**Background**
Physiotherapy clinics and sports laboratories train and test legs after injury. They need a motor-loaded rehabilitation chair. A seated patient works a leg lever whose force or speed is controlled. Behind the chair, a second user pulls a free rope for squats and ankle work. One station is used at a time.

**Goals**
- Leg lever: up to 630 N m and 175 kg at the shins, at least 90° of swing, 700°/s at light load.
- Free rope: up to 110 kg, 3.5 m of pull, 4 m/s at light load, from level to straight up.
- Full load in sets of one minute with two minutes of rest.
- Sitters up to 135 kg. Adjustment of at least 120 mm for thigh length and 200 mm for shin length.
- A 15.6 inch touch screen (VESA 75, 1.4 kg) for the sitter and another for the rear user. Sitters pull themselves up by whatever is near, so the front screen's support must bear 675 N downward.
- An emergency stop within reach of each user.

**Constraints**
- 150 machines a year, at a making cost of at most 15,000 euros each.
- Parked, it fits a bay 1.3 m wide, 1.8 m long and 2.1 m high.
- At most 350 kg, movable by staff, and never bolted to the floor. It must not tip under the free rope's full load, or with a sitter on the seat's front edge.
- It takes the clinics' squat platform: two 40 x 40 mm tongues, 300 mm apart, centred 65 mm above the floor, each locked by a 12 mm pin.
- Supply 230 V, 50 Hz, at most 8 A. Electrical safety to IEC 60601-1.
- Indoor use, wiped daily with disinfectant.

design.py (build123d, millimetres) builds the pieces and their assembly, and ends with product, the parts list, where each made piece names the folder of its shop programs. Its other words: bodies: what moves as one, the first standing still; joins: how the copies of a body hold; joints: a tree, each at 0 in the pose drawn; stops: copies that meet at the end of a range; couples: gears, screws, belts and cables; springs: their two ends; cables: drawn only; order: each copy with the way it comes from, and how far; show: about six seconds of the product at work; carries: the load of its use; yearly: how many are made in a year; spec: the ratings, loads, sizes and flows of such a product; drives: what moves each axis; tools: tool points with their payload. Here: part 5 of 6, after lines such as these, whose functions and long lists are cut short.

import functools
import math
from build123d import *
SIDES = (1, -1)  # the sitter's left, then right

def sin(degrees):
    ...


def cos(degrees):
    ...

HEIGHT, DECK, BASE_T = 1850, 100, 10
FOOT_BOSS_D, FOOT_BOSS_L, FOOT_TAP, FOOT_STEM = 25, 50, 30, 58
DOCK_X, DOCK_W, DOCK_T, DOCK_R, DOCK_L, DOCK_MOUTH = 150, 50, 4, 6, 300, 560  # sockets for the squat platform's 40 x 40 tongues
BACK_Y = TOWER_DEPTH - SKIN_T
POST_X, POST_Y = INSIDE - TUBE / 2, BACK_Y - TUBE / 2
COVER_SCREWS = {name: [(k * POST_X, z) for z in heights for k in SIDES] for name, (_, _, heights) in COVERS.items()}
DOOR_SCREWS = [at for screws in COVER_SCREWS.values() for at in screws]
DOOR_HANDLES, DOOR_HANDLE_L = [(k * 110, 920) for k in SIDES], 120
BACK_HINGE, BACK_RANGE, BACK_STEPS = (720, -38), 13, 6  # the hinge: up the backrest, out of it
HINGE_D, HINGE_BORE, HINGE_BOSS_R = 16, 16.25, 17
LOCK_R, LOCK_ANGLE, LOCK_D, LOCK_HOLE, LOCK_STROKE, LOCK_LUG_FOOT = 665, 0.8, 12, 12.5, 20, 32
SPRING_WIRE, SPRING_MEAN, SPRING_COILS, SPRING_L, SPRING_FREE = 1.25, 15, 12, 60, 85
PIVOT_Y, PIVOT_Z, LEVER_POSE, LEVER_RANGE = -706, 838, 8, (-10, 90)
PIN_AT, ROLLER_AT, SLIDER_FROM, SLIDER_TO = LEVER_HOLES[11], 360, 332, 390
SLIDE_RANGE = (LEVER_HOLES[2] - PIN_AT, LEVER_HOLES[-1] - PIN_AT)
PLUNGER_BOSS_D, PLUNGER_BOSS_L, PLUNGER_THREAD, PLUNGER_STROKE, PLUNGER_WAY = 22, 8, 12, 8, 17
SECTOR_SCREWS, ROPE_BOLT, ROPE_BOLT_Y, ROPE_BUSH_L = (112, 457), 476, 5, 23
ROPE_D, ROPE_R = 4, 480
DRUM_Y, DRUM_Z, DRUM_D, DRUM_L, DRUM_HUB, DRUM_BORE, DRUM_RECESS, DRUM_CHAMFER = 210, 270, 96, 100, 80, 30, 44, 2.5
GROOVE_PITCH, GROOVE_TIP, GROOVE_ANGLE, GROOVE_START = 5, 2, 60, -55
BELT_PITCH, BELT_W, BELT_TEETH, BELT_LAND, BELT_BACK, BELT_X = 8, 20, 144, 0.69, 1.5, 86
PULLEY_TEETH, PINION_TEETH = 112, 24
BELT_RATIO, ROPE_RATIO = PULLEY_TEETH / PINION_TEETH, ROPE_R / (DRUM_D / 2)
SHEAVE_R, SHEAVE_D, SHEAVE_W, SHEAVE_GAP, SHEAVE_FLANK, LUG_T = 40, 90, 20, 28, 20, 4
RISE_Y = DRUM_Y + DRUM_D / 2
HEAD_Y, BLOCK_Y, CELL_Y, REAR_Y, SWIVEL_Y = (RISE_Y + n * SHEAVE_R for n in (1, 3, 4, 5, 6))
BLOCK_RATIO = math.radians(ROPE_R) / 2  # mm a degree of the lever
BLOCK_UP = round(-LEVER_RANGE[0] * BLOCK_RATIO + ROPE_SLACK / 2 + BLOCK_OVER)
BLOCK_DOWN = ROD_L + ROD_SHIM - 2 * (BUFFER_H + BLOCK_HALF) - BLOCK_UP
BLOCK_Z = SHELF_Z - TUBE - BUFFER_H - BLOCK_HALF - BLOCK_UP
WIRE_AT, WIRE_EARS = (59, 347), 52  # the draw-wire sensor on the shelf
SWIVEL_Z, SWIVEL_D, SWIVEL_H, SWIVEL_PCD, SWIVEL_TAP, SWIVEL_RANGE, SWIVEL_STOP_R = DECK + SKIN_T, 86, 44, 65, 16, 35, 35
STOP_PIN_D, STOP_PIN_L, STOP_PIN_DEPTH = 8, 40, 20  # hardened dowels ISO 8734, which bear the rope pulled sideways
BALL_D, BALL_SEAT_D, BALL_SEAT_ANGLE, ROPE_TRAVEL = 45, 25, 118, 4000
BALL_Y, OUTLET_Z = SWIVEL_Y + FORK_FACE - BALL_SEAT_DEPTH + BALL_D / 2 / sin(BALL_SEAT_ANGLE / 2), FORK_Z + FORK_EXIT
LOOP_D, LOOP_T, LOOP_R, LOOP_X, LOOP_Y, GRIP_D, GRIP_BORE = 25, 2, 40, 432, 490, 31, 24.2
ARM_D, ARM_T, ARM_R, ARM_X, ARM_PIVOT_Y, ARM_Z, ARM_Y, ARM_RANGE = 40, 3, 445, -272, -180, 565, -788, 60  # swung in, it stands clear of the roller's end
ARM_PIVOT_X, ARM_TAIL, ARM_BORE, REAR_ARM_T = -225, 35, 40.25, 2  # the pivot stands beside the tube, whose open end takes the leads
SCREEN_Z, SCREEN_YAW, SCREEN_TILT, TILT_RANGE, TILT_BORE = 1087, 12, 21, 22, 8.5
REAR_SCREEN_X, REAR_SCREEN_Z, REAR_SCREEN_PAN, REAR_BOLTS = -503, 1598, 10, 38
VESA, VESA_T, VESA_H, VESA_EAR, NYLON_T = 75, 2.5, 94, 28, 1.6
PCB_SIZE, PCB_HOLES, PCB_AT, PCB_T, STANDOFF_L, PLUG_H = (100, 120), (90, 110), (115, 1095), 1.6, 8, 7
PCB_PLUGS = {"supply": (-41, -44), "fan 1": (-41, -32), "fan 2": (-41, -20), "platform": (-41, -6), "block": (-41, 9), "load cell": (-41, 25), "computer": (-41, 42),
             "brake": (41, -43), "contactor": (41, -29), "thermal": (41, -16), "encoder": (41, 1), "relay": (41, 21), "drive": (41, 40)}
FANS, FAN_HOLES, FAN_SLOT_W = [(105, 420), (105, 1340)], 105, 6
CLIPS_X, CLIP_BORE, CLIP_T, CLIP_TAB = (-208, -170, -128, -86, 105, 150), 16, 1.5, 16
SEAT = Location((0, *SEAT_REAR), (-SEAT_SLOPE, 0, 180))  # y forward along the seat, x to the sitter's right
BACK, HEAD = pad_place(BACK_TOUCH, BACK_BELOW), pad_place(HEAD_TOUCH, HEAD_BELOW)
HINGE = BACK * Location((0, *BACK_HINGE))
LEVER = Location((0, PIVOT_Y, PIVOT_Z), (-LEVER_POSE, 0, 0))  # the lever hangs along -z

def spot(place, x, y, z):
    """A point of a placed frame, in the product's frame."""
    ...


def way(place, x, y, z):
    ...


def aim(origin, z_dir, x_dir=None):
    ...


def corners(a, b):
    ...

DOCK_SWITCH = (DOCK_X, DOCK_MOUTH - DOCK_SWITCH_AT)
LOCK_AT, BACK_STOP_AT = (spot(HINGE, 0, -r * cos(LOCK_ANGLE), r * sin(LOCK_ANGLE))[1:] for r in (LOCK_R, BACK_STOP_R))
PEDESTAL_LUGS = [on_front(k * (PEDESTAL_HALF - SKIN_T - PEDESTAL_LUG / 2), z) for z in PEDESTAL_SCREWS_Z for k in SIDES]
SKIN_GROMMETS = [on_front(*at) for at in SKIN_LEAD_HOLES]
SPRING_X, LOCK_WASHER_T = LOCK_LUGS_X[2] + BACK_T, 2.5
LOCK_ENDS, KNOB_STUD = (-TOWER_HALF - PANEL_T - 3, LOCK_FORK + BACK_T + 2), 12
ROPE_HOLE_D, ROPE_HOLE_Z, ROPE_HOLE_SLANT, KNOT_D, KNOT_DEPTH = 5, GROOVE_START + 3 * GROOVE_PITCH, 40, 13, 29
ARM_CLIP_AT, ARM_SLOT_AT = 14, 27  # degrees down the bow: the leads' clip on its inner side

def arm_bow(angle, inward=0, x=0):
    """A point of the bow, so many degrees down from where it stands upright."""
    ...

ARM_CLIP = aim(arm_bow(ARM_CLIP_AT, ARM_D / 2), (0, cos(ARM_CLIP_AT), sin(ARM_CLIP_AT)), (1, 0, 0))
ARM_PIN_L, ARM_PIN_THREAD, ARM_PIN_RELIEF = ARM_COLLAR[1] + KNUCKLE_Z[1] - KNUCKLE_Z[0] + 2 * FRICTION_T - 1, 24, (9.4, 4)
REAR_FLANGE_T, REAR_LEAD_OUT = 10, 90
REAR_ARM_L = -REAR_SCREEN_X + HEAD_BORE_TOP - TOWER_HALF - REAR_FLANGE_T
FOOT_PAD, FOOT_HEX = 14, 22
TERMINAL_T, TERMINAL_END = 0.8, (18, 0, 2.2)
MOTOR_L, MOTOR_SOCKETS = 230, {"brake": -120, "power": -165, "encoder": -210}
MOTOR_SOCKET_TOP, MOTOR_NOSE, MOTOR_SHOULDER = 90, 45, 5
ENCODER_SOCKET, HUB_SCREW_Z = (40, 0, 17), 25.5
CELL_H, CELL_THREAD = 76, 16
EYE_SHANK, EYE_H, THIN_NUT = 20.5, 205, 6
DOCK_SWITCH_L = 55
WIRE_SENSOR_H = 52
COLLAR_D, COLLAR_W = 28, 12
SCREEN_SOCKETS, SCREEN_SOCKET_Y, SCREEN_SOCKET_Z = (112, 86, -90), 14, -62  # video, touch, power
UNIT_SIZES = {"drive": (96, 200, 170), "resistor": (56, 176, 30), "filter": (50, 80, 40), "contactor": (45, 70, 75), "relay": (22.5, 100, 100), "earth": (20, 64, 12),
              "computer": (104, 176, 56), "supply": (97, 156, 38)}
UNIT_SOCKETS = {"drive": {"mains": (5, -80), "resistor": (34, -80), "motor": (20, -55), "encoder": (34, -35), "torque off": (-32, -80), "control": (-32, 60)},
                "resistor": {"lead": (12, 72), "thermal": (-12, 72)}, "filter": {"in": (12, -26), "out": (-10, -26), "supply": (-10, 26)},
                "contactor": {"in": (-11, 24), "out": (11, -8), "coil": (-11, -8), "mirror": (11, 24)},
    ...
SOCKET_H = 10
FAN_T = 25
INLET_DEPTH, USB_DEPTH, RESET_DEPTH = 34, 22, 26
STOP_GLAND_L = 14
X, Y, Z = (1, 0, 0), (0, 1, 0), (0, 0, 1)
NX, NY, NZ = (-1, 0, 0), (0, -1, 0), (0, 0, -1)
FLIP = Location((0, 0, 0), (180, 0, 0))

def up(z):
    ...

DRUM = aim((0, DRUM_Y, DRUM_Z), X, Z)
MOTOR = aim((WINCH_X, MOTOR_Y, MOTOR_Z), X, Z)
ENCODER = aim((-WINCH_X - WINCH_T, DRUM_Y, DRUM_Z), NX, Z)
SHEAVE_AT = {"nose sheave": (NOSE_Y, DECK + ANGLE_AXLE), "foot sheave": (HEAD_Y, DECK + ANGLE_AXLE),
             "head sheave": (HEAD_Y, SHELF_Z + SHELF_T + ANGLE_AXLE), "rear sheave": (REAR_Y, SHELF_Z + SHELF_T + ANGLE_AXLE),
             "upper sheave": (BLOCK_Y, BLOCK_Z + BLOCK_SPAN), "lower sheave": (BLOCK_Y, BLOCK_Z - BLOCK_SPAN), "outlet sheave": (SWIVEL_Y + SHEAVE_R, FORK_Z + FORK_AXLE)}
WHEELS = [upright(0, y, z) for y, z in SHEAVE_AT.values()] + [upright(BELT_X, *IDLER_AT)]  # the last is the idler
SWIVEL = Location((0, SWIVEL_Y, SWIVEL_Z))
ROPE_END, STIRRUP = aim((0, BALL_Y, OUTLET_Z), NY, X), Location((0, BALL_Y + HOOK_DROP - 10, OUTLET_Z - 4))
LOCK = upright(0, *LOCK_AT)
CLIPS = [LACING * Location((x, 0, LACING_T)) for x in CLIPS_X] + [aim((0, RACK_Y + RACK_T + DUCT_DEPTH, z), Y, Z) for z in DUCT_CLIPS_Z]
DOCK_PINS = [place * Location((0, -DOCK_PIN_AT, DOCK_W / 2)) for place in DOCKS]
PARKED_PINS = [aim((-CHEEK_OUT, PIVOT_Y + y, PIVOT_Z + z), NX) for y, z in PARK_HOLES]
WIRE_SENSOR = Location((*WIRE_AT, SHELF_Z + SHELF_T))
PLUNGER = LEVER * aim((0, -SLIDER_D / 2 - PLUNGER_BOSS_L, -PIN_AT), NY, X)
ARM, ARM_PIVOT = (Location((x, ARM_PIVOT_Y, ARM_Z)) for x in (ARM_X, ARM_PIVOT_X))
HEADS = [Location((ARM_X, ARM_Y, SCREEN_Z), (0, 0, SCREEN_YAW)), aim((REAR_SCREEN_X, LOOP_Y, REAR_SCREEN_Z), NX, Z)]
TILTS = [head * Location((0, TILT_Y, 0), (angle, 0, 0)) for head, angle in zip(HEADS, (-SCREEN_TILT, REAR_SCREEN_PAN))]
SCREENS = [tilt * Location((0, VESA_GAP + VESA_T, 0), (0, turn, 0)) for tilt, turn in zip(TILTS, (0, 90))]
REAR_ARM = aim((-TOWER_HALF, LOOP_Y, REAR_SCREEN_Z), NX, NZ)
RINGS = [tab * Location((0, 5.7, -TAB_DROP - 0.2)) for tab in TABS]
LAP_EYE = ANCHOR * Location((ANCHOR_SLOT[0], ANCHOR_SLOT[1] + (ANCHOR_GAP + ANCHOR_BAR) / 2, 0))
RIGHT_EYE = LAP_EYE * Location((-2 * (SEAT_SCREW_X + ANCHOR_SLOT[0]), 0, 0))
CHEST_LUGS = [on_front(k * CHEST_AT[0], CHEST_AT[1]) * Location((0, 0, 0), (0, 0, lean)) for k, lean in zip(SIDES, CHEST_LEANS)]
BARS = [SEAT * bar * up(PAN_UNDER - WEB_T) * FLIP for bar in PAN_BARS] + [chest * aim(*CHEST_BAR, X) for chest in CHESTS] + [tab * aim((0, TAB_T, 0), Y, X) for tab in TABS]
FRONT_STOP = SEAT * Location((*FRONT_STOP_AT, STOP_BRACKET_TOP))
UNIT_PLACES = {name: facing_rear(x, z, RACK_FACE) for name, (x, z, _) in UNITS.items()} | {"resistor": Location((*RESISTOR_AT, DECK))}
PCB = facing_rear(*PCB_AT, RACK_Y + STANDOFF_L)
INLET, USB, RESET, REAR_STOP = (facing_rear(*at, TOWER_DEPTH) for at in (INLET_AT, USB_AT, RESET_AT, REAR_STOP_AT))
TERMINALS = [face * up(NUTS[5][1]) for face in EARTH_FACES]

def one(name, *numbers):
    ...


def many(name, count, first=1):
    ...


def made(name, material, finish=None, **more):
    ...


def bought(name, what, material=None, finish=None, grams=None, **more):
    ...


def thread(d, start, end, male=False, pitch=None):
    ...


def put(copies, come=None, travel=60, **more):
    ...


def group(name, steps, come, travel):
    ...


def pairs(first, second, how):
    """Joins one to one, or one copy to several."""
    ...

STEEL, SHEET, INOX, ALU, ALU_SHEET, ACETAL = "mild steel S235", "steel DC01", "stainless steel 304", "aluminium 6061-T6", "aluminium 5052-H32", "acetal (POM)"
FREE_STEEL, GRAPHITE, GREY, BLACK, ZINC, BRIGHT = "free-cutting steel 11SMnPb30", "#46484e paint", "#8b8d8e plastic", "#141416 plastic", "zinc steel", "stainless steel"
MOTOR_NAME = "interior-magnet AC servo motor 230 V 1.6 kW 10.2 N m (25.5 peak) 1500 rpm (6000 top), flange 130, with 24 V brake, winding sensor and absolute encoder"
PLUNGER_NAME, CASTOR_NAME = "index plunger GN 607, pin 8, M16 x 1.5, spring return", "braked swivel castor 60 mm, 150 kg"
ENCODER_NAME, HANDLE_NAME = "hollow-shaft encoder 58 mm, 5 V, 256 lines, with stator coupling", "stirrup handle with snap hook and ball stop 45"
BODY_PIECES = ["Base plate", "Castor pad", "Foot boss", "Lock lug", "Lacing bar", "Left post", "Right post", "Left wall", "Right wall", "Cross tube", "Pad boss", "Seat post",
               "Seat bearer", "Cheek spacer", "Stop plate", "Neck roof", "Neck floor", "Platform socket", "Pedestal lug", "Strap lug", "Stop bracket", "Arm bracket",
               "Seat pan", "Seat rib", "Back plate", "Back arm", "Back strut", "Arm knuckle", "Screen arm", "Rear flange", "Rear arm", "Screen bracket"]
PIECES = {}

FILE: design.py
for entry in [
    *[made(name, STEEL, GRAPHITE) for name in BODY_PIECES],
    *[made(name, "structural steel S355", GRAPHITE) for name in ("Cheek", "Arm pin")],
    *[made(name, SHEET, GRAPHITE) for name in ("Front skin", "Pedestal", "Foot panel", "Rear cover", "Head panel")],
    made("Outlet hood", SHEET, ZINC),
    *[made(name, ALU_SHEET, "#c9cdca paint") for name in ("Left panel", "Right panel")],
    *[made(f"{pad} board", "plywood") for pad in ("Seat", "Back", "Head")],
    *[made(f"{pad} foam", "foam") for pad in ("Seat", "Back", "Head", "Roller")],
    *[made(name, "leather", GREY) for name in ("Seat cover", "Back cover", "Head cover", "Roller cover", "Roller gather", "Roller end", "Back flap")],
    *[made(name, "fabric", BLACK) for name in ("Chest strap", "Chest end", "Lap loop", "Belt end", "Eye patch", "Lap strap", "Thigh end", "Lap tail", "Thigh tab", "Head strap")],
    made("Ankle strap", "fabric", GREY),
    *[made(name, INOX, BRIGHT) for name in ("Belt anchor", "Lever hub", "Lever tube", "Lever pad", "End cap", "Slider", "Plunger boss", "Roller stub", "Roller disc", "Ferrule",
                                             "Side loop", "Loop plug", "Peg")],
    *[made(name, STEEL, "#1b1b1c paint") for name in ("Seat handle", "Strap bar")],
    *[made(name, ALU, "aluminium") for name in ("Sector", "Roller core", "Drum", "Drum housing", "Idler", "Sheave", "Swivel housing", "Winch tie", "Block foot")],
    made("Drum pulley", "aluminium 7075-T6", "aluminium"),
    made("Dial", ALU_SHEET, "aluminium"),
    made("Screen head", ALU, GRAPHITE),
    *[made(name, ACETAL, BLACK) for name in ("Liner", "Keeper", "Block guide", "Fork core", "Friction washer")],
    *[made(name, STEEL, ZINC) for name in ("Motor plate", "Encoder plate", "Sheave angle", "Block plate", "Shelf", "Swivel spindle", "Fork plate")],
    *[made(name, FREE_STEEL, ZINC) for name in ("Sheave bush", "Pulley spacer", "Hub spacer", "Swivel spacer", "Handle plug")],
    *[made(name, "steel C45", "blackened steel") for name in ("Drum shaft", "Lever axle")],
    made("Hub bush", FREE_STEEL, "blackened steel"),
    *[made(name, INOX, BRIGHT) for name in ("Guide rod", "Hinge rod", "Lock pin")],
    *[made(name, "galvanised steel DX51D", ZINC) for name in ("Electrics plate", "Rope duct")],
    made("Control board", "FR4"),
    # Screws on the lever, the rollers, the pegs and the winch, and all grub screws, are set with medium thread lock.
    *[bought(name, size) for name, size in {
        "Back screw": "ISO10642 M8x20", "Lock washer": "ISO7089 M12", "Collar screw": "ISO4026 M6x6",
        "Head screw": "ISO4762 M8x30", "Anchor screw": "ISO10642 M6x12", "Buffer screw": "ISO4762 M8x14", "Liner screw": "ISO4026 M3x6",
        "Foot nut": "ISO4035 M12", "Eye nut": "ISO4035 M12", "Arm lock nut": "ISO4035 M12", "Unit nut": "CLINCH M4", "Socket nut": "CLINCH M4", "Clip screw": "ISO7380 M4x6",
        "Castor screw": "ISO4762 M8x12", "Seat screw": "ISO7380 M8x25", "Handle screw": "ISO7380 M8x40", "Sector screw": "ISO4762 M8x16",
        "Rope nut": "ISO7040 M6", "Tie screw": "ISO7380 M8x20", "Housing screw": "ISO7380 M6x16",
        "Motor screw": "ISO4762 M8x18", "Idler washer": "ISO7089 M10", "Encoder screw": "ISO4762 M4x14", "Winch screw": "ISO4762 M10x16", "Axle bolt": "ISO4762 M10x50",
        "Axle nut": "ISO7040 M10", "Angle screw": "ISO4762 M8x12", "Guide screw": "ISO4762 M4x45", "Rod screw": "ISO4762 M6x16",
        "Shelf screw": "ISO7380 M5x16", "Swivel screw": "ISO4762 M6x25", "Cell screw": "ISO4762 M12x25", "Boss bolt": "ISO4762 M10x35", "Arm nut": "ISO4032 M12",
        "Flange bolt": "ISO4762 M8x18", "Head set screw": "ISO4026 M6x6", "Tilt washer": "NYLON M8", "Tilt bolt": "ISO7380 M8x90",
        "Tilt nut": "ISO7040 M8", "Screen screw": "ISO7380 M4x10", "Rack screw": "ISO7380 M5x8", "Unit screw": "ISO7380 M4x6", "Standoff": "STANDOFF M3x8",
        "Board screw": "ISO4762 M3x6", "Fan screw": "ISO7380 M4x10", "Socket screw": "ISO7380 M4x6", "Earth stud": "ISO7380 M5x16", "Earth nut": "ISO4032 M5",
        "Base stud": "ISO7380 M5x25", "Terminal nut": "ISO4032 M5", "Hub set screw": "ISO4026 M4x5", "Resistor screw": "ISO7380 M4x10",
        "Switch nut": "ISO4035 M12x1", "Clip nut": "CLINCH M4", "Pedestal screw": "ISO7380 M6x10", "Door handle screw": "ISO7380 M5x10", "Sensor screw": "ISO4762 M4x8",
        "Hub outer ring": "BEARING 6305", "Hub inner ring": "BEARING 6305",
        "Big outer ring": "BEARING 6205", "Big inner ring": "BEARING 6205", "Small outer ring": "BEARING 6202", "Small inner ring": "BEARING 6202"}.items()],
    *[bought(name, size, finish="blackened steel") for name, size in (("Panel screw", "ISO7380 M4x8"), ("Cover screw", "ISO7380 M5x8"), ("Strap screw", "ISO7380 M5x10"),
                                                                     ("Tab screw", "ISO7380 M5x16"))],
    *[bought(name, size, finish=BRIGHT) for name, size in (("Rope bolt", "ISO7380 M6x40"), ("Cap screw", "ISO10642 M8x20"), ("Disc screw", "ISO10642 M6x16"))],
    bought("Lead clip", "nylon P-clip 16", "PA6", BLACK, 2),
    bought("Chest buckle", "toothed cam buckle 40, 1.5 kN", ACETAL, BLACK, 18), bought("Belt buckle", "toothed cam buckle 50, 2 kN", ACETAL, BLACK, 21),
    bought("Door handle", "bow handle 120 with M5 ends", "aluminium", "black paint", 35,
           threads=[thread(5, (0, k * DOOR_HANDLE_L / 2, 0), (0, k * DOOR_HANDLE_L / 2, 12)) for k in SIDES]),
    bought("Earth terminal", "crimp ring terminal M5 for 2.5 mm2", "copper", "tin", 1),
    bought("Levelling foot", "levelling foot M12 x 36, rubber base 50, 10 kN", "steel", BLACK, 95, threads=[thread(12, (0, 0, FOOT_HEX), (0, 0, FOOT_STEM), True)]),
    bought("Castor fork", CASTOR_NAME, "steel", ZINC, 420), bought("Castor wheel", CASTOR_NAME, "PA6", "#b4b4b0 plastic", 95),
    bought("T nut", "pronged T-nut M8 x 11", "steel", ZINC, 7, threads=[thread(8, (0, 0, 1.5), (0, 0, -11))]),
    bought("D ring", "welded D-ring 50 x 5", INOX, BRIGHT, 28), bought("Buckle", "ladder-lock buckle 40", ACETAL, BLACK, 12),
    bought("Tube plug", "ribbed tube plug 40 x 30", "HDPE", BLACK, 8), bought("Lever bumper", "push-in rubber bumper 42 x 24", "rubber", "black rubber", 12),
    # Shims are picked to suit the welded frame; 1 mm is their middle size.
    bought("Rod shim", "shim washer DIN 988 6 x 12 x 1", "steel", "steel", 0.65), bought("Hub shim", "shim washer DIN 988 20 x 28 x 1", "steel", "steel", 2.4),
    bought("Arm washer", "extra large washer ISO 7094 M12", "steel", ZINC, 43),
    bought("Bearer plug", "ribbed tube plug 40 x 40", "HDPE", BLACK, 10), bought("Rope bush", "spacer sleeve 10 x 6.2 x 23", INOX, BRIGHT, 9),
    bought("Skin grommet", "split rubber grommet 25, bore 10", "rubber", "black rubber", 4), bought("Arm bush", "split rubber grommet 34, bore 10", "rubber", "black rubber", 10),
    bought("Arm grommet", "split oval rubber grommet 46 x 22", "rubber", "black rubber", 6),
    bought("Lead sleeve", "split rubber sleeve grommet 25 x 44, bore 10", "rubber", "black rubber", 23),
    bought("Lock knob", "mushroom knob 32 with stud M6 x 12", "PA6", BLACK, 16, threads=[thread(6, (0, 0, 0), (0, 0, -KNOB_STUD), True)]),
    bought("Lock spring", f"compression spring, wire {SPRING_WIRE}, mean diameter {SPRING_MEAN}, {SPRING_COILS} coils, free length {SPRING_FREE}", "spring steel", ZINC, 5.5),
    bought("Hinge collar", "set collar DIN 705 A 16", "steel", ZINC, 38, threads=[thread(6, (COLLAR_D / 2, 0, COLLAR_W / 2), (HINGE_D / 2, 0, COLLAR_W / 2))]),
    bought("Platform pin", "ball lock pin 12 x 56, hardened 17-4 PH", "stainless steel 420", BLACK, 75),
    bought("Range pin", "ball lock pin 8 x 74, hardened 17-4 PH", "stainless steel 420", BLACK, 45),
    bought("Lever buffer", "polyurethane buffer 40 x 20, 92 Shore A, 6 kN, with M8 stud", "TPU", BLACK, 45, threads=[thread(8, (0, 0, 0), (0, 0, -10), True)]),
    bought("Block buffer", "polyurethane buffer 40 x 20, 92 Shore A, 6 kN, with M8 insert", "TPU", BLACK, 42, threads=[thread(8, (0, 0, 0), (0, 0, 10))]),
    bought("Plunger body", PLUNGER_NAME, INOX, BRIGHT, 35, threads=[thread(16, (0, 0, 0), (0, 0, -PLUNGER_THREAD), True, 1.5)]),
    bought("Plunger knob", PLUNGER_NAME, INOX, BLACK, 40),
    bought("Drum key", "parallel key DIN 6885 A 8 x 7 x 56", "steel", "steel", 24), bought("Pulley key", "parallel key DIN 6885 A 8 x 7 x 20", "steel", "steel", 8),
    bought("Drum clip", "circlip DIN 471 30 x 1.5", "spring steel", "blackened steel", 4, flexible=True),
    bought("Motor case", MOTOR_NAME, "aluminium", "black paint", 8400),
    bought("Motor shaft", MOTOR_NAME, "steel", "steel", 2600, threads=[thread(8, (0, 0, MOTOR_NOSE), (0, 0, MOTOR_NOSE - 18))]),
    bought("Pinion", f"flanged timing pulley HTD {PINION_TEETH}-8M-20, bore 24 with keyway", "steel", "blackened steel", 600),
    bought("Belt", f"high-torque timing belt HTD {BELT_TEETH * BELT_PITCH}-8M-{BELT_W}", "rubber", "black rubber", 135),
    bought("Encoder case", ENCODER_NAME, "aluminium", "black paint", 160),
    bought("Encoder hub", ENCODER_NAME, "steel", "steel", 40, threads=[thread(4, (10, 0, HUB_SCREW_Z), (5, 0, HUB_SCREW_Z))]),
    # Spring pins are drawn as their holes squeeze them.
    *[bought(name, "spring pin ISO 8752 6 x 36", "spring steel", "blackened steel", 5) for name in ("Keeper pin", "Block pin", "Head pin")],
    bought("Arm stop", "spring pin ISO 8752 10 x 40", "spring steel", "blackened steel", 15), bought("Back stop", "spring pin ISO 8752 8 x 26", "spring steel", "blackened steel", 6),
    bought("Cross pin", "spring pin ISO 8752 4 x 22", "spring steel", "blackened steel", 1.4),
    bought("Swivel stop", f"hardened dowel pin ISO 8734 {STOP_PIN_D} x {STOP_PIN_L}", "steel", "steel", 16),
    bought("Rope end", HANDLE_NAME, "PA6", BLACK, 130), bought("Stirrup handle", HANDLE_NAME, "steel", BLACK, 380),
    bought("Load cell", "S-type load cell 200 kg 2 mV/V, M12", "steel", BRIGHT, 520,
           threads=[thread(12, (0, 0, 0), (0, 0, CELL_THREAD)), thread(12, (0, 0, CELL_H), (0, 0, CELL_H - CELL_THREAD))]),
    bought("Turnbuckle", "turnbuckle DIN 1480 M12, stud and eye, with lock nuts", "steel", ZINC, 450, threads=[thread(12, (0, 0, 0), (0, 0, -EYE_SHANK), True)]),
    bought("Wire sensor", "draw-wire sensor 750 mm, potentiometer 5 V", "PBT-GF30", BLACK, 60), bought("Wire tab", "eye tab M4 for a draw wire", INOX, BRIGHT, 2),
    bought("Platform switch", "inductive proximity switch M12 x 1, 24 V, senses 4 mm", "brass", "nickel", 25,
           threads=[thread(12, (0, 0, 0), (0, 0, DOCK_SWITCH_L - 10), True, 1)]),
    bought("Loop grip", "foam rubber grip 31 x 200 for tube 25", "rubber", "black rubber", 25), bought("Peg grip", "foam rubber grip 31 x 132 for tube 25", "rubber", "black rubber", 16),
    bought("Screen", "touch screen 15.6 inch 24 V 10 W, VESA 75", "ABS", "#26282e plastic", 1400, threads=[thread(4, (x, 0, z), (x, 9, z)) for x, z in corners(VESA, VESA)]),
    bought("Servo drive", "servo drive 230 V single phase, output 35 A continuous, 70 A peak, with two-channel safe torque off", "aluminium", "#30343a plastic", 3300),
    bought("Dump resistor", "braking resistor 40 ohm 300 W with thermal switch", "aluminium", "aluminium", 600),
    bought("Mains filter", "medical mains filter 250 V 10 A", "steel", ZINC, 300),
    bought("Contactor", "contactor 2 pole 230 V 12 A with mirror contact, coil 24 V 3 W", "PA6 V0", "#d8d8d2 plastic", 350),
    bought("Safety relay", "two-channel safety relay 24 V 3 W, monitored reset, instant and delayed contacts", "PA6 V0", "#e0c020 plastic", 230),
    bought("Earth bar", "earth terminal bar, 3 ways", "brass", "brass", 60), bought("Reset button", "reset push button 24 V, normally open", "PC V0", "#2858b0 plastic", 20),
    bought("Computer", "fanless computer 24 V 25 W with wireless, powering two screens", "aluminium", "black paint", 1300),
    bought("Power supply", "medical power supply 230 V to 24 V 150 W", "aluminium", "aluminium", 650),
    bought("Fan", "fan 120 mm 24 V 3 W", "PBT-GF30 V0", BLACK, 160, threads=[thread(4, (x, y, 0), (x, y, FAN_T)) for x, y in corners(FAN_HOLES, FAN_HOLES)]),
    bought("Mains inlet", "mains inlet IEC C14 250 V 10 A with switch and two T10 A fuses", "PA6 V0", BLACK, 45), bought("USB panel", "twin USB panel socket", "ABS V0", BLACK, 25),
    bought("Stop button", "emergency stop button in a box, 24 V 2 A, latching, two normally closed contacts, side socket M12 in series with them", "PC V0", "#c0281e plastic", 110),
]:
    PIECES.update(entry)
PIECES["Arm pin"]["threads"] = [thread(12, (0, 0, ARM_PIN_L + ARM_PIN_RELIEF[1]), (0, 0, ARM_PIN_L + ARM_PIN_THREAD), True)]

WHEEL_BODIES = [*SHEAVE_AT, "idler"]
WHEEL_COPIES = many("Sheave", 7) + ["Idler-1"]


def wheel_axle(n):
    """What stands still round wheel n."""
    return one("Small inner ring", n) + one("Sheave bush", 2 * n - 1, 2 * n) + one("Axle bolt", n) + one("Axle nut", n)


def screen_copies(n):
    return one("Screen bracket", n) + one("Screen", n) + many("Screen screw", 4, 4 * n - 3) + one("Tilt bolt", n) + one("Tilt nut", n)


BODIES = {
    "frame": ["Base plate-1"],
    "lever": ["Lever hub-1", "Lever tube-1", *many("Lever pad", 2), "Sector-1", *many("Sector screw", 2), "Rope bolt-1", "Rope bush-1", "Rope nut-1", "Tube plug-1",
              "Lever bumper-1", *many("Hub outer ring", 2)],
    "slider": ["Slider-1", "Plunger boss-1", "Plunger body-1"] + [c for name in ("Liner", "Liner screw", "Roller stub", "Roller core", "Roller foam", "Roller cover",
        "Roller gather", "Roller end",
                                                                             "Roller disc", "Disc screw") for c in many(name, 2)],
    "plunger": ["Plunger knob-1"],
    "range pin": ["Range pin-1"], "second range pin": ["Range pin-2"], "platform pin": ["Platform pin-1"], "second platform pin": ["Platform pin-2"],
    "backrest": ["Back board-1", "Back foam-1", "Back cover-1", *many("Back flap", 2), *many("T nut", 4, 7), *many("Back plate", 2), *many("Back screw", 4), *many("Back arm", 2),
                 "Back strut-1"],
    "back lock": ["Lock pin-1", *many("Cross pin", 2), "Lock washer-1", "Lock knob-1"],
    "drum": ["Drum shaft-1", "Drum-1", "Drum key-1", "Pulley key-1", *many("Drum clip", 2), "Pulley spacer-1", "Drum pulley-1", "End cap-3", "Cap screw-3", "Encoder hub-1",
             "Hub set screw-1",
             *one("Big inner ring", 1, 2)],
    "motor": ["Motor shaft-1", "Pinion-1", "End cap-4", "Cap screw-4"],
    **{body: [copy, f"Small outer ring-{n}"] for n, (body, copy) in enumerate(zip(WHEEL_BODIES, WHEEL_COPIES), 1)},
    "block": [*many("Block plate", 2), *many("Block guide", 2), *many("Guide screw", 4), "Wire tab-1", *many("Block foot", 2), *many("Block pin", 6), *wheel_axle(5), *wheel_axle(6)],
    "swivel": ["Swivel spindle-1", "Swivel spacer-1", "Pulley spacer-2", "End cap-5", "Cap screw-5", *many("Fork plate", 2), "Fork core-1", *many("Keeper pin", 2),
               *one("Big inner ring", 3, 4), *wheel_axle(7)],
    "handle": ["Rope end-1", "Stirrup handle-1"],
    "screen arm": ["Arm knuckle-1", "Screen arm-1", "Screen head-1", "Head set screw-1", *many("Tilt washer", 2), "Arm grommet-1", "Arm bush-1",
                   *one("Lead clip", len(CLIPS) + 1), *one("Clip screw", len(CLIPS) + 1)],
    "front screen": screen_copies(1),
    "rear screen": screen_copies(2),
    "left ring": ["D ring-1"], "right ring": ["D ring-2"], "lap belt": ["Lap loop-1", "Eye patch-1"], "belt end": ["Belt end-1", "Eye patch-2", "Belt buckle-1"],
}

WALLS, POSTS = ["Left wall-1", "Right wall-1"], ["Left post-1", "Right post-1"]
JOINS = [
    # MIG fillets; the seams that show are dressed before coating
    *pairs(["Base plate-1"], many("Castor pad", 4) + many("Foot boss", 4) + many("Platform socket", 2) + POSTS + many("Seat post", 2) + WALLS, "weld"), *pairs(POSTS, WALLS, "weld"),
    *[join for wall in WALLS for join in pairs([wall], many("Cross tube", 7) + ["Lacing bar-1", "Front skin-1"], "weld")],
    *pairs(["Front skin-1"], many("Pad boss", 4), "weld"), *pairs(WALLS, many("Strap lug", 2), "weld"), *pairs(["Pedestal-1"], many("Pedestal lug", 4), "weld"),
    *pairs(["Seat bearer-1"], many("Seat post", 2), "weld"), *pairs(["Cross tube-7"], many("Lock lug", 3), "weld"),
    *pairs(["Seat pan-1"], many("Seat rib", 2), "weld"), *pairs(one("Cheek", 2, 1), many("Seat rib", 2), "weld"),
    ["Back plate-1", "Back strut-1", "weld"], *pairs(["Back plate-2"], many("Back arm", 2), "weld"),
    *[join for side in many("Cheek", 2) for join in pairs([side], ["Seat bearer-1", "Cross tube-4", "Cheek spacer-1", "Stop plate-1", "Neck roof-1", "Neck floor-1", "Seat pan-1"], "weld")],
    *pairs(["Arm bracket-1"], ["Cheek-2", "Arm pin-1"], "weld"), ["Screen arm-1", "Arm knuckle-1", "weld"], ["Rear arm-1", "Rear flange-1", "weld"],
    *pairs(["Swivel spindle-1"], many("Fork plate", 2), "weld"), ["Stop bracket-1", "Seat pan-1", "weld"],
    # TIG on the stainless pieces
    *pairs(["Lever tube-1"], ["Lever hub-1"] + many("Lever pad", 2), "weld"),
    *pairs(["Slider-1"], many("Roller stub", 2) + ["Plunger boss-1"], "weld"), *pairs(one("Side loop", 1, 1, 2, 2), many("Loop plug", 4), "weld"),
    *[[f"{pad} {a}-1", f"{pad} {b}-1", "glue"] for pad in ("Seat", "Back", "Head") for a, b in (("board", "foam"), ("cover", "board"))],
    *pairs(one("Seat board", 1) * 6 + one("Back board", 1) * 4 + one("Head board", 1) * 4, many("T nut", 14), "press"),
    *pairs(many("Roller foam", 2), many("Roller core", 2), "glue"), *pairs(many("Roller cover", 2), many("Roller foam", 2), "glue"),
    *pairs(many("Roller cover", 2), many("Roller gather", 2) + many("Roller end", 2), "sew"),
    *pairs(["Back cover-1"], many("Back flap", 2), "sew"), ["Head strap-1", "Head cover-1", "sew"], ["Buckle-1", "Head strap-1", "sew"],
    *pairs(["Chest end-1", "Belt end-1", "Thigh end-1"], ["Chest buckle-1"] + many("Belt buckle", 2), "sew"), *pairs(["Lap loop-1", "Belt end-1"], many("Eye patch", 2), "sew"),
    ["Ankle strap-1", "Peg grip-2", "tie"],  # only looped over the peg when not in use
    ["Stirrup handle-1", "Rope end-1", "linked"],
    ["Dial-1", "Cheek-1", "glue"], *pairs(["Lever tube-1"], ["Tube plug-1", "Lever bumper-1"], "press"), *pairs(["Slider-1"], many("Liner", 2), "press"),
    *pairs(one("Lever hub", 1, 1), many("Hub outer ring", 2), "press"),
    *pairs(many("Drum housing", 2) + one("Swivel housing", 1, 1), many("Big outer ring", 4), "press"),
    *pairs(one("Drum shaft", 1, 1) + one("Swivel spindle", 1, 1), many("Big inner ring", 4), "press"), *pairs(many("Hub bush", 2), many("Hub inner ring", 2), "press"),
    *pairs(WHEEL_COPIES, many("Small outer ring", 8), "press"), *pairs(["Drum shaft-1"], ["Drum key-1", "Pulley key-1"], "press"),
    *[join for n in (1, 2) for join in pairs(one("Block plate", n), many("Block pin", 6), "press") + pairs(one("Fork plate", n), many("Keeper pin", 2), "press")],
    *pairs(["Fork core-1"], many("Keeper pin", 2), "press"), *pairs(one("Head pin", 1, 1, 2, 2), many("Sheave angle", 4, 5), "press"),
    *pairs(["Back stop-1"], many("Lock lug", 2), "press"), *pairs(["Lock pin-1"], many("Cross pin", 2), "press"),
    *pairs(one("Block foot", 1, 1, 2, 2), many("Block pin", 4, 3), "press"),
    *pairs(["Electrics plate-1"], many("Unit nut", 18), "press"), *pairs(["Rope duct-1"], many("Clip nut", 4), "press"),
    *pairs(["Head panel-1"] * 6 + ["Foot panel-1"] * 2, many("Socket nut", 8), "press"),
    *pairs(["Swivel housing-1"], many("Swivel stop", 2), "press"), *pairs(["Arm bracket-1"], many("Arm stop", 2), "press"),
    *pairs(["Electrics plate-1"], many("Standoff", 4), "press"),
    *pairs(one("Side loop", 1, 1, 2, 2), many("Loop grip", 4), "press"), *pairs(many("Peg", 4), many("Peg grip", 4), "press"),
    *pairs(["Seat bearer-1"], many("Bearer plug", 2), "press"), *pairs(["Screen arm-1", "Rear arm-1"], many("Arm grommet", 2), "press"), ["Arm bush-1", "Screen arm-1", "press"],
    *pairs(["Front skin-1"], many("Skin grommet", 2), "press"), ["Lead sleeve-1", "Right post-1", "press"],
]


def hinge(name, on, at, axis, **more):
    return {"name": name, "type": "hinge", "on": on, "moves": name, "at": list(at), "axis": list(axis), **more}


def slide(name, on, at, axis, span, **more):
    return {**hinge(name, on, at, axis, range=list(span), **more), "type": "slide"}


LEVER_DOWN, LEVER_FRONT = way(LEVER, 0, 0, -1), way(LEVER, 0, -1, 0)
TILT_ENDS = [(SCREEN_TILT - TILT_RANGE, SCREEN_TILT + TILT_RANGE), (-TILT_RANGE - REAR_SCREEN_PAN, TILT_RANGE - REAR_SCREEN_PAN)]
JOINTS = [
    hinge("lever", "frame", (0, PIVOT_Y, PIVOT_Z), NX, range=list(LEVER_RANGE)),
    slide("slider", "lever", spot(LEVER, 0, 0, -ROLLER_AT), LEVER_DOWN, SLIDE_RANGE, after={"plunger": PLUNGER_STROKE}, holds_by=["Plunger knob-1", "Lever tube-1"]),
    slide("plunger", "slider", PLUNGER.position, LEVER_FRONT, (0, PLUNGER_STROKE), holds_by=["Plunger knob-1", "Plunger body-1"]),
    # Drawn in their parking holes, out of which they are pulled; in use they go through index holes on both sides of the lever and end its swing there
    *[slide(name, "frame", place.position, NX, (0, 80), loose=True) for name, place in zip(("range pin", "second range pin"), PARKED_PINS)],
    *[slide(name, "frame", place.position, Z, (0, 60), loose=True) for name, place in zip(("platform pin", "second platform pin"), DOCK_PINS)],
    # At the pelvis the backrest stands from 640 to 495 behind the lever's axis, in steps of 24
    hinge("backrest", "frame", HINGE.position, NX, range=[0, BACK_RANGE], after={"back lock": LOCK_STROKE}, holds_by=["Lock pin-1", "Back strut-1"]),
    slide("back lock", "frame", LOCK.position, NX, (0, LOCK_STROKE)),
    hinge("drum", "frame", DRUM.position, X), hinge("motor", "frame", MOTOR.position, X),
    slide("block", "frame", (0, BLOCK_Y, BLOCK_Z), NZ, (-BLOCK_UP, BLOCK_DOWN)),
    hinge("swivel", "frame", SWIVEL.position, Z, range=[-SWIVEL_RANGE, SWIVEL_RANGE]),
    *[hinge(body, on, place.position, X) for body, on, place in zip(WHEEL_BODIES, ["frame"] * 4 + ["block"] * 2 + ["swivel", "frame"], WHEELS)],
    slide("free rope", "swivel", ROPE_END.position, Y, (0, ROPE_TRAVEL), moves="handle"),
    hinge("screen arm", "frame", ARM_PIVOT.position, NZ, range=[0, ARM_RANGE], holds_by=["Friction washer-2", "Arm knuckle-1"]),
    hinge("front screen", "screen arm", TILTS[0].position, way(TILTS[0], 1, 0, 0), range=list(TILT_ENDS[0]), holds_by=["Tilt washer-1", "Screen bracket-1"]),
    hinge("rear screen", "frame", TILTS[1].position, Z, range=list(TILT_ENDS[1]), holds_by=["Tilt washer-3", "Screen bracket-2"]),
    # The rings dangle in the folds of their tabs, the halves of the lap belt in the slots of their anchors
    *[{**hinge(name, "frame", eye.position, way(eye, 1, 0, 0), slack=True), "type": "ball"}
      for name, eye in zip(("left ring", "right ring", "lap belt", "belt end"), [*RINGS, LAP_EYE, RIGHT_EYE])],
]
STOPS = [{"joint": joint, "at": at, "between": [a, b]} for joint, at, a, b in [
    ("lever", LEVER_RANGE[0], "Sector-1", "Lever buffer-1"), ("plunger", 0, "Plunger knob-1", "Plunger body-1"), ("plunger", PLUNGER_STROKE, "Plunger knob-1", "Plunger body-1"),
    ("slider", SLIDE_RANGE[0], "Liner-1", "Sector-1"), ("slider", SLIDE_RANGE[1], "Liner-2", "Sector-1"),
    ("block", -BLOCK_UP, "Block foot-1", "Block buffer-1"), ("block", BLOCK_DOWN, "Block foot-2", "Block buffer-2"),
    ("swivel", -SWIVEL_RANGE, "Fork plate-1", "Swivel stop-1"), ("swivel", SWIVEL_RANGE, "Fork plate-2", "Swivel stop-2"),
    ("free rope", 0, "Rope end-1", "Fork core-1"), ("screen arm", 0, "Arm knuckle-1", "Arm stop-1"), ("screen arm", ARM_RANGE, "Arm knuckle-1", "Arm stop-2"),
    *[("backrest", at, "Back strut-1", "Back stop-1") for at in (0, BACK_RANGE)],
    ("back lock", 0, "Cross pin-1", "Lock lug-3"), ("back lock", LOCK_STROKE, "Cross pin-1", "Right wall-1"),
    *[(joint, at, f"Screen bracket-{n}", f"Screen head-{n}") for n, joint in enumerate(("front screen", "rear screen"), 1) for at in TILT_ENDS[n - 1]]]]
SPRINGS = [{"copy": "Lock spring-1", "from": ["frame", [SPRING_X, *LOCK_AT]], "to": ["back lock", [SPRING_X + SPRING_L, *LOCK_AT]]}]

# With the handle parked on its ball stop, the drum hoists the block, and the block hauls the lever's rope; with the lever at home, the drum works the handle.
COUPLES = [
    # The rope's arm is 475 to 480 from 18 to 88 degrees ahead of plumb, and falls to 425 at home and 463 at the top
    {"follows": "block", "drive": "lever", "ratio": BLOCK_RATIO, "cable": True},
    {"follows": "drum", "drive": "block", "ratio": ROPE_RATIO / BLOCK_RATIO, "cable": True},
    {"follows": "motor", "drive": "drum", "between": ["Pinion-1", "Drum pulley-1"], "belt": "Belt-1"},
]

# Electrics
#   230 V 8 A    mains inlet with switch and fuses > filter > contactor > servo drive, and filter > power supply; earth to base, foot panel and earth bar,
#                and from the bar to door and head panel
#   325 V bus    servo drive (35 A, 70 peak) > motor, 17 A rated, 28 A at full load, 43 A peak, in 4 mm2; and > dump resistor
#   24 V 6.3 A   power supply > computer (with both screens, 2 A) and > control board (1.4 A) > safety relay, platform switch
#   5 V 0.2 A    regulator on the board > controller, load cell and its 24-bit converter, drum encoder, wire sensor
#   Motor: drive output, power lead. Motor encoder and winding sensor: drive, encoder lead. Brake 0.8 A and contactor coil: a switch each on the board, own leads.
#   Fans: one switch, two leads.
#   The belt's stop button is screwed into the side socket of the rear one's box, in series with it; a sealed bridge plug closes the front box's socket.
#   Each stop button breaks both channels of the safety relay, which sees a short between them. Its instant contact has the drive stop the motor; 0.2 s later
#   its delayed contacts open both channels of safe torque off and the rail for brake and contactor. It closes again only on the reset button, and only if the
#   contactor's mirror contact has shut. The dump resistor's thermal switch lies in series with the contactor's coil.
#   Load cell, drum encoder, wire sensor, platform switch: board inputs. Board to drive: RS-485. Board to computer, computer to panel: USB. Screens: video, touch, power.
#   The wire sensor reads the block, and so the lever's angle, whatever the free rope does; its zero is checked on the lever's buffer at each start. The drive trips by
#   its own torque limit, and the board stops it when load cell and motor current disagree or the block nears its top buffer.


def course(*points):
    """Points on the frame, or (body, point), each headed from the one before to the one after."""
    named = [p if isinstance(p[0], str) else ("frame", p) for p in points]
    spots = [Vector(p) for _, p in named]
    runs = [(b - a).normalized() for a, b in zip(spots, spots[1:])]
    return [[body, list(p), list((runs[max(k - 1, 0)] + runs[min(k, len(runs) - 1)]).normalized())] for k, (body, p) in enumerate(named)]


def round_sheave(body, name, angles):
    """Rope on a sheave's pitch circle; angles run from +y toward +z."""
    (y, z), turn = SHEAVE_AT[name], math.copysign(1, angles[-1] - angles[0])
    return [[body, [0, y + SHEAVE_R * cos(a), z + SHEAVE_R * sin(a)], [0, -turn * sin(a), turn * cos(a)]] for a in angles]


def socket(unit, name):
    return "frame", UNIT_PLACES[unit] * Location((*UNIT_SOCKETS[unit][name], UNIT_SIZES[unit][2] + SOCKET_H))


def plug(name):
    return "frame", PCB * Location((*PCB_PLUGS[name], PCB_T + PLUG_H))


def on_motor(name):
    return "frame", MOTOR * aim((MOTOR_SOCKET_TOP, 0, MOTOR_SOCKETS[name]), X)


def on_inlet(u, v):
    return "frame", INLET * aim((u, v, -INLET_DEPTH), NZ)


def on_stud(n):
    return "frame", TERMINALS[n] * aim(TERMINAL_END, X)


def clipped(n, u, v, back=False):
    """Straight through a clip, at a place in its loop: down the lacing bar, or from right to left over the duct."""
    points = [spot(CLIPS[n], u, along, CLIP_BORE / 2 + CLIP_T + v) for along in (-18, 0, 18)]
    return points[::-1] if back else points


def on_fan(n):
    return "frame", aim((FANS[n][0] + 38, BACK_Y - FAN_T, FANS[n][1] + 52), NY)


def on_panel(place, depth):
    return "frame", place * FLIP * up(depth)


def through(grommet):
    return [spot(grommet, 0, 0, z) for z in (-16, 12)]


def lead(d, start, *points, finish="black rubber"):
    """From one (body, socket) to another by way of points; it leaves each socket along that socket's z."""
    *between, end = points
    through = course(*[p if n else (p[0], spot(p[1], 0, 0, 0)) for p, n in [(start, 0), *[(p, 1) for p in between], (end, 0)]])
    through[0][2], through[-1][2] = list(way(start[1], 0, 0, 1)), list(way(end[1], 0, 0, -1))
    return {"d": d, "finish": finish, "through": through}


def loom(name, screen, body, fan, *points):
    """A screen's three leads, tied together from near the computer to near the screen, under which they fan out: (share of the way to the socket, y, z)."""
    strands, side = [[], [], []], Vector(X)
    for on, at, heading in course(*points):
        side = (side - Vector(heading) * side.dot(Vector(heading))).normalized()
        for n, strand in enumerate(strands):
            strand.append((on, tuple(Vector(at) + side.rotate(Axis((0, 0, 0), heading), 120 * n) * 2.4)))
    return [lead(4, socket("computer", f"{name} {n}"), *strand, *[(body, spot(screen, share * x, y, z)) for share, y, z in fan],
                 (body, screen * aim((x, SCREEN_SOCKET_Y, SCREEN_SOCKET_Z), NZ))) for n, (strand, x) in enumerate(zip(strands, SCREEN_SOCKETS))]


WINDING = [["drum", list(spot(DRUM, DRUM_D / 2 * cos(a), DRUM_D / 2 * sin(a), ROPE_HOLE_Z + GROOVE_PITCH * a / 360)), list(way(DRUM, -sin(a), cos(a), GROOVE_PITCH / math.pi / DRUM_D))]
           for a in range(0, 15 * 360 + 271, 45)]
SLACK = [(0, -240, 112), (0, -312, 112), (0, -376, 92), (0, -432, 47), (0, -478, 32), (0, -526, 92), (0, -586, 190), (0, -644, 264), (0, -692, 308)]
IN_ARM = [(0, ARM_TAIL + 16, 0), (0, ARM_TAIL - 20, 0), (0, -70, 0), *[arm_bow(a) for a in range(90, 45, -11)],
          *[arm_bow(ARM_SLOT_AT + turn, inward, x) for turn, inward, x in ((7, 0, 0), (3, 0, -5), (0, 0, -17), (-3, 2, -28), (-7, 16, -27))],
          *[spot(ARM_CLIP, -CLIP_TAB, along, CLIP_BORE / 2 + CLIP_T) for along in (16, 0, -16)]]

LEAD_Z = REAR_FLANGE_T + REAR_ARM_L - REAR_LEAD_OUT
IN_REAR_ARM = [*[(0, LOOP_Y - POST_Y, z) for z in (-66, -48, 4)], (0, 0, 120), (0, 0, LEAD_Z - 50), (5, 0, LEAD_Z - 18), (18, 0, LEAD_Z), (40, 0, LEAD_Z + 12), (110, 0, LEAD_Z + 6)]
EARTH_WIRE = "#a8b428 plastic"
# Both ropes are 4 mm HMPE, 18 kN. The lever's has spliced eyes, and a turnbuckle takes up its bedding-in; it lies slack, as it can with the power off.
CABLES = [
    {"d": ROPE_D, "finish": "black plastic", "through": WINDING + [["frame", [WINDING[-1][1][0], RISE_Y, DRUM_Z + 80], list(Z)]] + round_sheave("frame", "head sheave", (180, 135, 90, 45, 0))
     + round_sheave("block", "upper sheave", (180, 225, 270, 315, 360)) + round_sheave("frame", "rear sheave", (180, 135, 90, 45, 0))
     + round_sheave("swivel", "outlet sheave", (180, 225, 270)) + [["handle", [0, BALL_Y - BALL_D / 2, OUTLET_Z], list(Y)]]},
    {"d": ROPE_D, "finish": "black plastic", "through": [["frame", [0, CELL_Y, DECK + CELL_H + THIN_NUT + EYE_H + 21], list(Z)]] + round_sheave("block", "lower sheave",
        (0, 45, 90, 135, 180))
     + round_sheave("frame", "foot sheave", (0, -45, -90)) + round_sheave("frame", "nose sheave", (-90, -92))[:1]
     + course(*SLACK, ("lever", spot(LEVER, 0, 48, -ROPE_BOLT - 14)), ("lever", spot(LEVER, 0, ROPE_BOLT_Y + 5, -ROPE_BOLT - 1)))},
    {"d": 0.6, "finish": BRIGHT, "through": [["frame", list(WIRE_SENSOR.position), list(NZ)], ["block", [*WIRE_AT, BLOCK_Z + 5], list(NZ)]]},
    lead(11, socket("drive", "motor"), (-152, 456, 1155), (-158, 424, 960), (-169, 332, 832), *clipped(1, 0, 0), (-165, 308, 695), (-156, 287, 676), (-112, 187, 670),
         on_motor("power")),
    lead(8, on_inlet(0, 0), (-118, 436, 244), (-135, 380, 450), (-162, 322, 654), *clipped(2, -3.5, 0, True), (-146, 321, 821), (-123, 320, 895), socket("filter", "in")),
    lead(8, socket("contactor", "out"), (-135, 367, 851), (-157, 391, 969), (-135, 450, 1108), (-135, 437, 1147), socket("drive", "mains")),
    lead(6, socket("filter", "out"), (-82, 333, 905), (-82, 343, 869), socket("contactor", "in")),
    lead(6, socket("filter", "supply"), (-72, 297, 960), (-46, 302, 943), *clipped(6, 0, 0), (54, 306, 925), (89, 302, 893), socket("supply", "mains")),
    lead(6, socket("drive", "encoder"), (-169, 454, 1177), (-185, 425, 1002), (-204, 336, 844), *clipped(0, 4.2, 0), (-196, 295, 678), (-163, 219, 669), (-151, 179, 656),
         on_motor("encoder")),
    lead(6, socket("drive", "resistor"), (-172, 440, 1134), (-197, 412, 1010), (-214, 342, 850), *clipped(0, -2.6, 3.4), (-206, 318, 600), (-178, 264, 340),
         (-160, 218, 200), socket("resistor", "lead")),
    lead(5, socket("relay", "torque off"), (-98, 375, 1106), (-97, 431, 1111), (-98, 440, 1144), socket("drive", "torque off")),
    lead(4, socket("relay", "mirror"), (-98, 371, 1029), (-90, 384, 956), (-97, 349, 865), socket("contactor", "mirror")),
    lead(5, plug("relay"), (71, 286, 1127), (58, 298, 1130), *clipped(8, -3, 0, True), (-59, 319, 1127), (-80, 340, 1121), (-95, 364, 1083), socket("relay", "board")),
    lead(5, plug("drive"), (67, 265, 1134), (50, 283, 1134), *clipped(8, 3, 0, True), (-74, 299, 1129), (-106, 339, 1125), (-117, 399, 1139), (-113, 443, 1195),
         (-102, 443, 1282), socket("drive", "control")),
    lead(5, plug("brake"), (61, 275, 1041), (40, 289, 1038), *clipped(7, -3.4, -2.6, True), (-53, 295, 1026), (-56, 313, 923), (-56, 329, 839), (-68, 328, 804),
         *clipped(3, 4, 2.2), (-48, 335, 680), (-64, 229, 666), (-60, 179, 654), on_motor("brake")),
    lead(5, plug("encoder"), (65, 286, 1087), (43, 302, 1068), *clipped(7, 3.2, 3, True), (-78, 323, 1047), (-38, 304, 905), (-55, 306, 823), (-81, 308, 793),
         *clipped(3, 0, -4.5), (-89, 248, 630), (-84, 234, 420), ("frame", ENCODER * aim(ENCODER_SOCKET, X))),
    lead(4, plug("contactor"), (61, 285, 1047), (38, 298, 1042), *clipped(7, -3.4, 3.2, True), (-50, 305, 1022), (-69, 315, 919), (-77, 332, 833), socket("contactor", "coil")),
    lead(4, plug("thermal"), (67, 269, 1075), (48, 288, 1065), *clipped(7, 3.2, -3, True), (-34, 295, 1051), (-88, 299, 1017), (-160, 292, 990), (-204, 302, 900),
         *clipped(0, -3.2, -3.8), (-212, 306, 600), (-200, 258, 340), (-184, 217, 200), socket("resistor", "thermal")),
    lead(5, socket("relay", "front stop"), (-100, 373, 1010), (-98, 371, 893), (-100, 330, 801), *clipped(3, -4, 2.2), (-133, 325, 669), (-181, 253, 598), (-176, 124, 526),
         (-154, 48, 502), *through(SKIN_GROMMETS[1]), (-149, -48, 503), (-152, -103, 590), (-145, -136, 608), (-140, -232, 612), (-147, -275, 649), (-187, -335, 661),
         (-260, -362, 663), (-327, -366, 668), on_panel(FRONT_STOP, STOP_GLAND_L)),
    lead(5, socket("relay", "rear stop"), (-107, 388, 1090), (-120, 435, 1136), (-122, 462, 1204), (-96, 466, 1274), on_panel(REAR_STOP, STOP_GLAND_L)),
    lead(4, socket("relay", "reset"), (-103, 390, 1103), (-109, 436, 1140), (-120, 454, 1248), (-97, 451, 1360), on_panel(RESET, RESET_DEPTH)),
    lead(5, socket("supply", "board"), (153, 302, 1001), (155, 293, 1036), plug("supply")),
    lead(5, socket("supply", "computer"), (126, 319, 1005), (146, 348, 1117), (160, 325, 1169), socket("computer", "power")),
    lead(4, plug("computer"), (155, 312, 1134), (146, 324, 1164), socket("computer", "board")),
    lead(4, plug("load cell"), (149, 284, 1102), (117, 319, 998), (102, 319, 813), *clipped(4, -3.5, 0), (112, 342, 590), (121, 410, 360), (86, 418, 161),
         ("frame", aim((37, CELL_Y, DECK + CELL_H / 2), X))),
    lead(4, plug("platform"), (155, 283, 1071), (151, 316, 978), (112, 316, 815), *clipped(4, 3, -3), (128, 303, 601), (149, 296, 260),
         ("frame", Location((*DOCK_SWITCH, DECK - BASE_T - DOCK_T + DOCK_SWITCH_L)))),
    lead(3, plug("fan 1"), (151, 281, 1048), (135, 321, 956), (111, 323, 813), *clipped(4, 3, 3.5), (117, 339, 637), (141, 440, 488), on_fan(0)),
    lead(3, plug("fan 2"), (162, 281, 1088), (172, 356, 1203), (148, 436, 1370), on_fan(1)),
    lead(4, plug("block"), (160, 279, 1121), (186, 311, 1250), (168, 336, 1479), (150, 340, 1646), (88, 345, 1696), ("frame", WIRE_SENSOR * up(WIRE_SENSOR_H))),
    lead(4, socket("computer", "usb"), (160, 332, 1345), (114, 440, 1452), on_panel(USB, USB_DEPTH)),
    lead(3, on_inlet(8, -16), (-125, 445, 183), (-147, 422, 122), on_stud(0), finish=EARTH_WIRE),
    lead(3, on_inlet(-8, -16), (-119, 459, 189), (-162, 459, 191), (-165, 500, 265), on_stud(1), finish=EARTH_WIRE),
    lead(3, on_inlet(-8, 16), (-107, 452, 243), (-112, 379, 451), (-95, 347, 661), *clipped(2, 4.5, 2.6, True), (-114, 328, 812), (-145, 298, 839), socket("earth", "inlet"),
         finish=EARTH_WIRE),
    lead(3, socket("earth", "door"), (-154, 277, 845), (-116, 308, 805), *clipped(2, 4.5, -2.6), (-76, 305, 607), (-146, 368, 397), (-162, 421, 379), (-165, 480, 419),
         (-151, 505, 594), on_stud(2), finish=EARTH_WIRE),
    lead(3, socket("earth", "head"), (-168, 292, 888), (-199, 391, 1104), (-182, 460, 1298), (-166, 503, 1407), on_stud(3), finish=EARTH_WIRE),
    *loom("front", SCREENS[0], "front screen", [(0.15, -5, -126), (0.9, -5, -106)],
          (112, 332, 1190), (111, 351, 1102), (132, 365, 973), (150, 325, 808), *clipped(5, 0, 0), (146, 298, 651), (110, 170, 642),
          (0, 110, 640), (-151, 115, 616), (-185, 115, 541), (-192, 66, 513), *through(SKIN_GROMMETS[0]), (-209, -38, 527), (-250, -70, 556), (-269, -95, 564),
          *[("screen arm", spot(ARM, *p)) for p in IN_ARM]),
    *loom("rear", SCREENS[1], "rear screen", [(0.75, 6, -135)],
          (110, 335, 1350), (152, 311, 1451), (121, 240, 1441), (58, 289, 1340), *clipped(9, 0, 0, True), (-82, 302, 1349),
          (-98, 366, 1469), (-85, 474, 1584), *[spot(REAR_ARM, *p) for p in IN_REAR_ARM]),
]


def pad_steps(pad, place, nuts, trim=()):
    name, out = pad.title(), way(place, 0, 0, 1)
    return [put([f"{name} board-1"]), put(nuts, out, 20), put([f"{name} foam-1"], out, 30), put([f"{name} cover-1"], in_place="opened"), *trim]


def wheel_steps(n):
    return [put([WHEEL_COPIES[n - 1]]), put([f"Small outer ring-{n}", f"Small inner ring-{n}"], X, 30), put([f"Sheave bush-{2 * n - 1}"], NX, 20), put([f"Sheave bush-{2 * n}"], X, 20)]


def axle_steps(n):
    return [put([f"Axle bolt-{n}"], X, 60), put([f"Axle nut-{n}"], NX, 20)]


def fixed_sheave(n):
    return wheel_steps(n) + [put([f"Sheave angle-{2 * n - 1}"], X, 20), put([f"Sheave angle-{2 * n}"], NX, 20)] + axle_steps(n)


def earth_steps(n, come):
    return [put(one(name, n), come, 20) for name in ("Earth nut", "Earth terminal", "Terminal nut")]


def bar_steps(n):
    screws = one("Strap screw", 2 * n - 1, 2 * n) if n <= 5 else one("Tab screw", 2 * n - 11, 2 * n - 10)
    return [put(copies, way(BARS[n - 1], 0, 0, 1), 16) for copies in (one("Strap bar", n), screws)]


def cover_steps(name, n, fittings):
    """A sheet of the rear with its earth stud, and the screws that hold it on."""
    first = DOOR_SCREWS.index(COVER_SCREWS[name][0]) + 1
    return group(name + " cover", fittings + [put(one("Earth stud", n), Y, 25), *earth_steps(n + 1, NY)], Y, 240) + [put(many("Cover screw", len(COVER_SCREWS[name]), first), Y, 12)]


def big_bearing(n, come, name="Big"):
    return put([f"{name} outer ring-{n}", f"{name} inner ring-{n}"], come, 30)


def screen_steps(n, onto):
    head, tilt = HEADS[n - 1], TILTS[n - 1]
    side, other = way(head, 1, 0, 0), way(head, -1, 0, 0)
    steps = [put([f"Screen-{n}"]), put([f"Screen bracket-{n}"], way(tilt, 0, -1, 0), 20), put(many("Screen screw", 4, 4 * n - 3), way(tilt, 0, -1, 0), 15),
             put([f"Screen head-{n}"], way(head, 0, -1, 0), 40), put([f"Tilt washer-{2 * n - 1}", f"Tilt washer-{2 * n}"], way(head, 0, -1, 0), 120),
             put([f"Tilt bolt-{n}"], side, 120), put([f"Tilt nut-{n}"], other, 20)]
    return group(f"screen {n}", steps, onto, 60) + [put([f"Head set screw-{n}"], other, 15)]


SEAT_UP, SEAT_DOWN, BACK_IN, LEVER_UP, LEVER_BACK = way(SEAT, 0, 0, 1), way(SEAT, 0, 0, -1), way(BACK, 0, 0, -1), way(LEVER, 0, 0, 1), way(LEVER, 0, 1, 0)
OUT = dict(zip((1, 2), (X, NX)))  # outward on the left and on the right
ORDER = [
    put(["Base plate-1"]), put(many("Castor pad", 4) + many("Foot boss", 4) + many("Platform socket", 2), NZ, 20), put(POSTS, Z, 20), put(["Left wall-1"], X, 20),
    put(["Right wall-1"], NX, 20),
    put(many("Cross tube", 6) + ["Lacing bar-1"], NY, 500),
    *group("lock tube", [put(["Cross tube-7"]), put(many("Lock lug", 3), Z, 20)], NY, 100),  # the lugs are welded on a bar through their holes
    put(["Front skin-1"], NY, 520), put(many("Strap lug", 2), way(BACK, 0, 0, 1), 30), put(many("Pad boss", 4), way(HEAD, 0, 0, 1), 30),
    put(many("Seat post", 2), Z, 20), put(["Seat bearer-1"], Z, 20),
    # The cheeks are welded together on the bench, and their holes finished in line, before they go on the tower
    *group("cheeks", [put(["Cheek-2"]), put(["Cheek spacer-1", "Stop plate-1", "Neck roof-1", "Neck floor-1"], X, 20), put(["Cheek-1"], X, 20)], NY, 80),
    *group("arm bracket", [put(["Arm bracket-1"]), put(["Arm pin-1"], NZ, 25)], NX, 60),
    *group("pan", [put(["Seat pan-1"]), put(["Stop bracket-1", *many("Seat rib", 2)], SEAT_DOWN, 20)], SEAT_UP, 50), put(many("Arm stop", 2), NZ, 30),
    *[put([f"Castor fork-{n}", f"Castor wheel-{n}"], NZ, 20) for n in range(1, 5)], put(many("Castor screw", 16), NZ, 15),
    *[put(one("Bearer plug", n), OUT[n], 15) for n in (1, 2)], put(many("Skin grommet", 2), way(SKIN_GROMMETS[0], 0, 0, 1), 10),
    *[step for n in range(1, 5) for step in group(f"foot {n}", [put(one("Levelling foot", n)), put(one("Foot nut", n), Z, 30)], NZ, 25)],
    put(["Base stud-1"], NZ, 30), *earth_steps(1, Z),
    *[put(copies, path=[[0, 0, 60], [20, 0, 0], [0, 520, 0]]) for copies in (["Dump resistor-1"], many("Resistor screw", 2))],
    *group("nose sheave", fixed_sheave(1), NY, 250), put(many("Angle screw", 4), Z, 15),
    *group("pedestal", [put(["Pedestal-1"]), put(many("Pedestal lug", 4), Y, 20)], NY, 850),
    *[put(one("Pedestal screw", n), way(place, 0, 0, -1), 15) for n, place in enumerate(PEDESTAL_LUGS, 1)],
    put(["Chest strap-1"], way(CHEST_LUGS[0], 0, 0, 1), 20), *group("chest end", [put(["Chest end-1"]), put(["Chest buckle-1"], way(CHEST_LUGS[1], 0, 0, 1), 20)],
                                                                    way(CHEST_LUGS[1], 0, 0, 1), 20),
    *bar_steps(4), *bar_steps(5),
    *group("back pad", pad_steps("back", BACK, many("T nut", 4, 7), [
        put(["Back flap-1"], X, 20), put(["Back flap-2"], NX, 20), *group("strut", [put(["Back plate-1"]), put(["Back strut-1"], BACK_IN, 20)], BACK_IN, 20),
        *group("hinge arms", [put(["Back plate-2"]), put(many("Back arm", 2), BACK_IN, 20)], BACK_IN, 20), put(many("Back screw", 4), BACK_IN, 25)]), (0, -cos(5), sin(5)), 260),
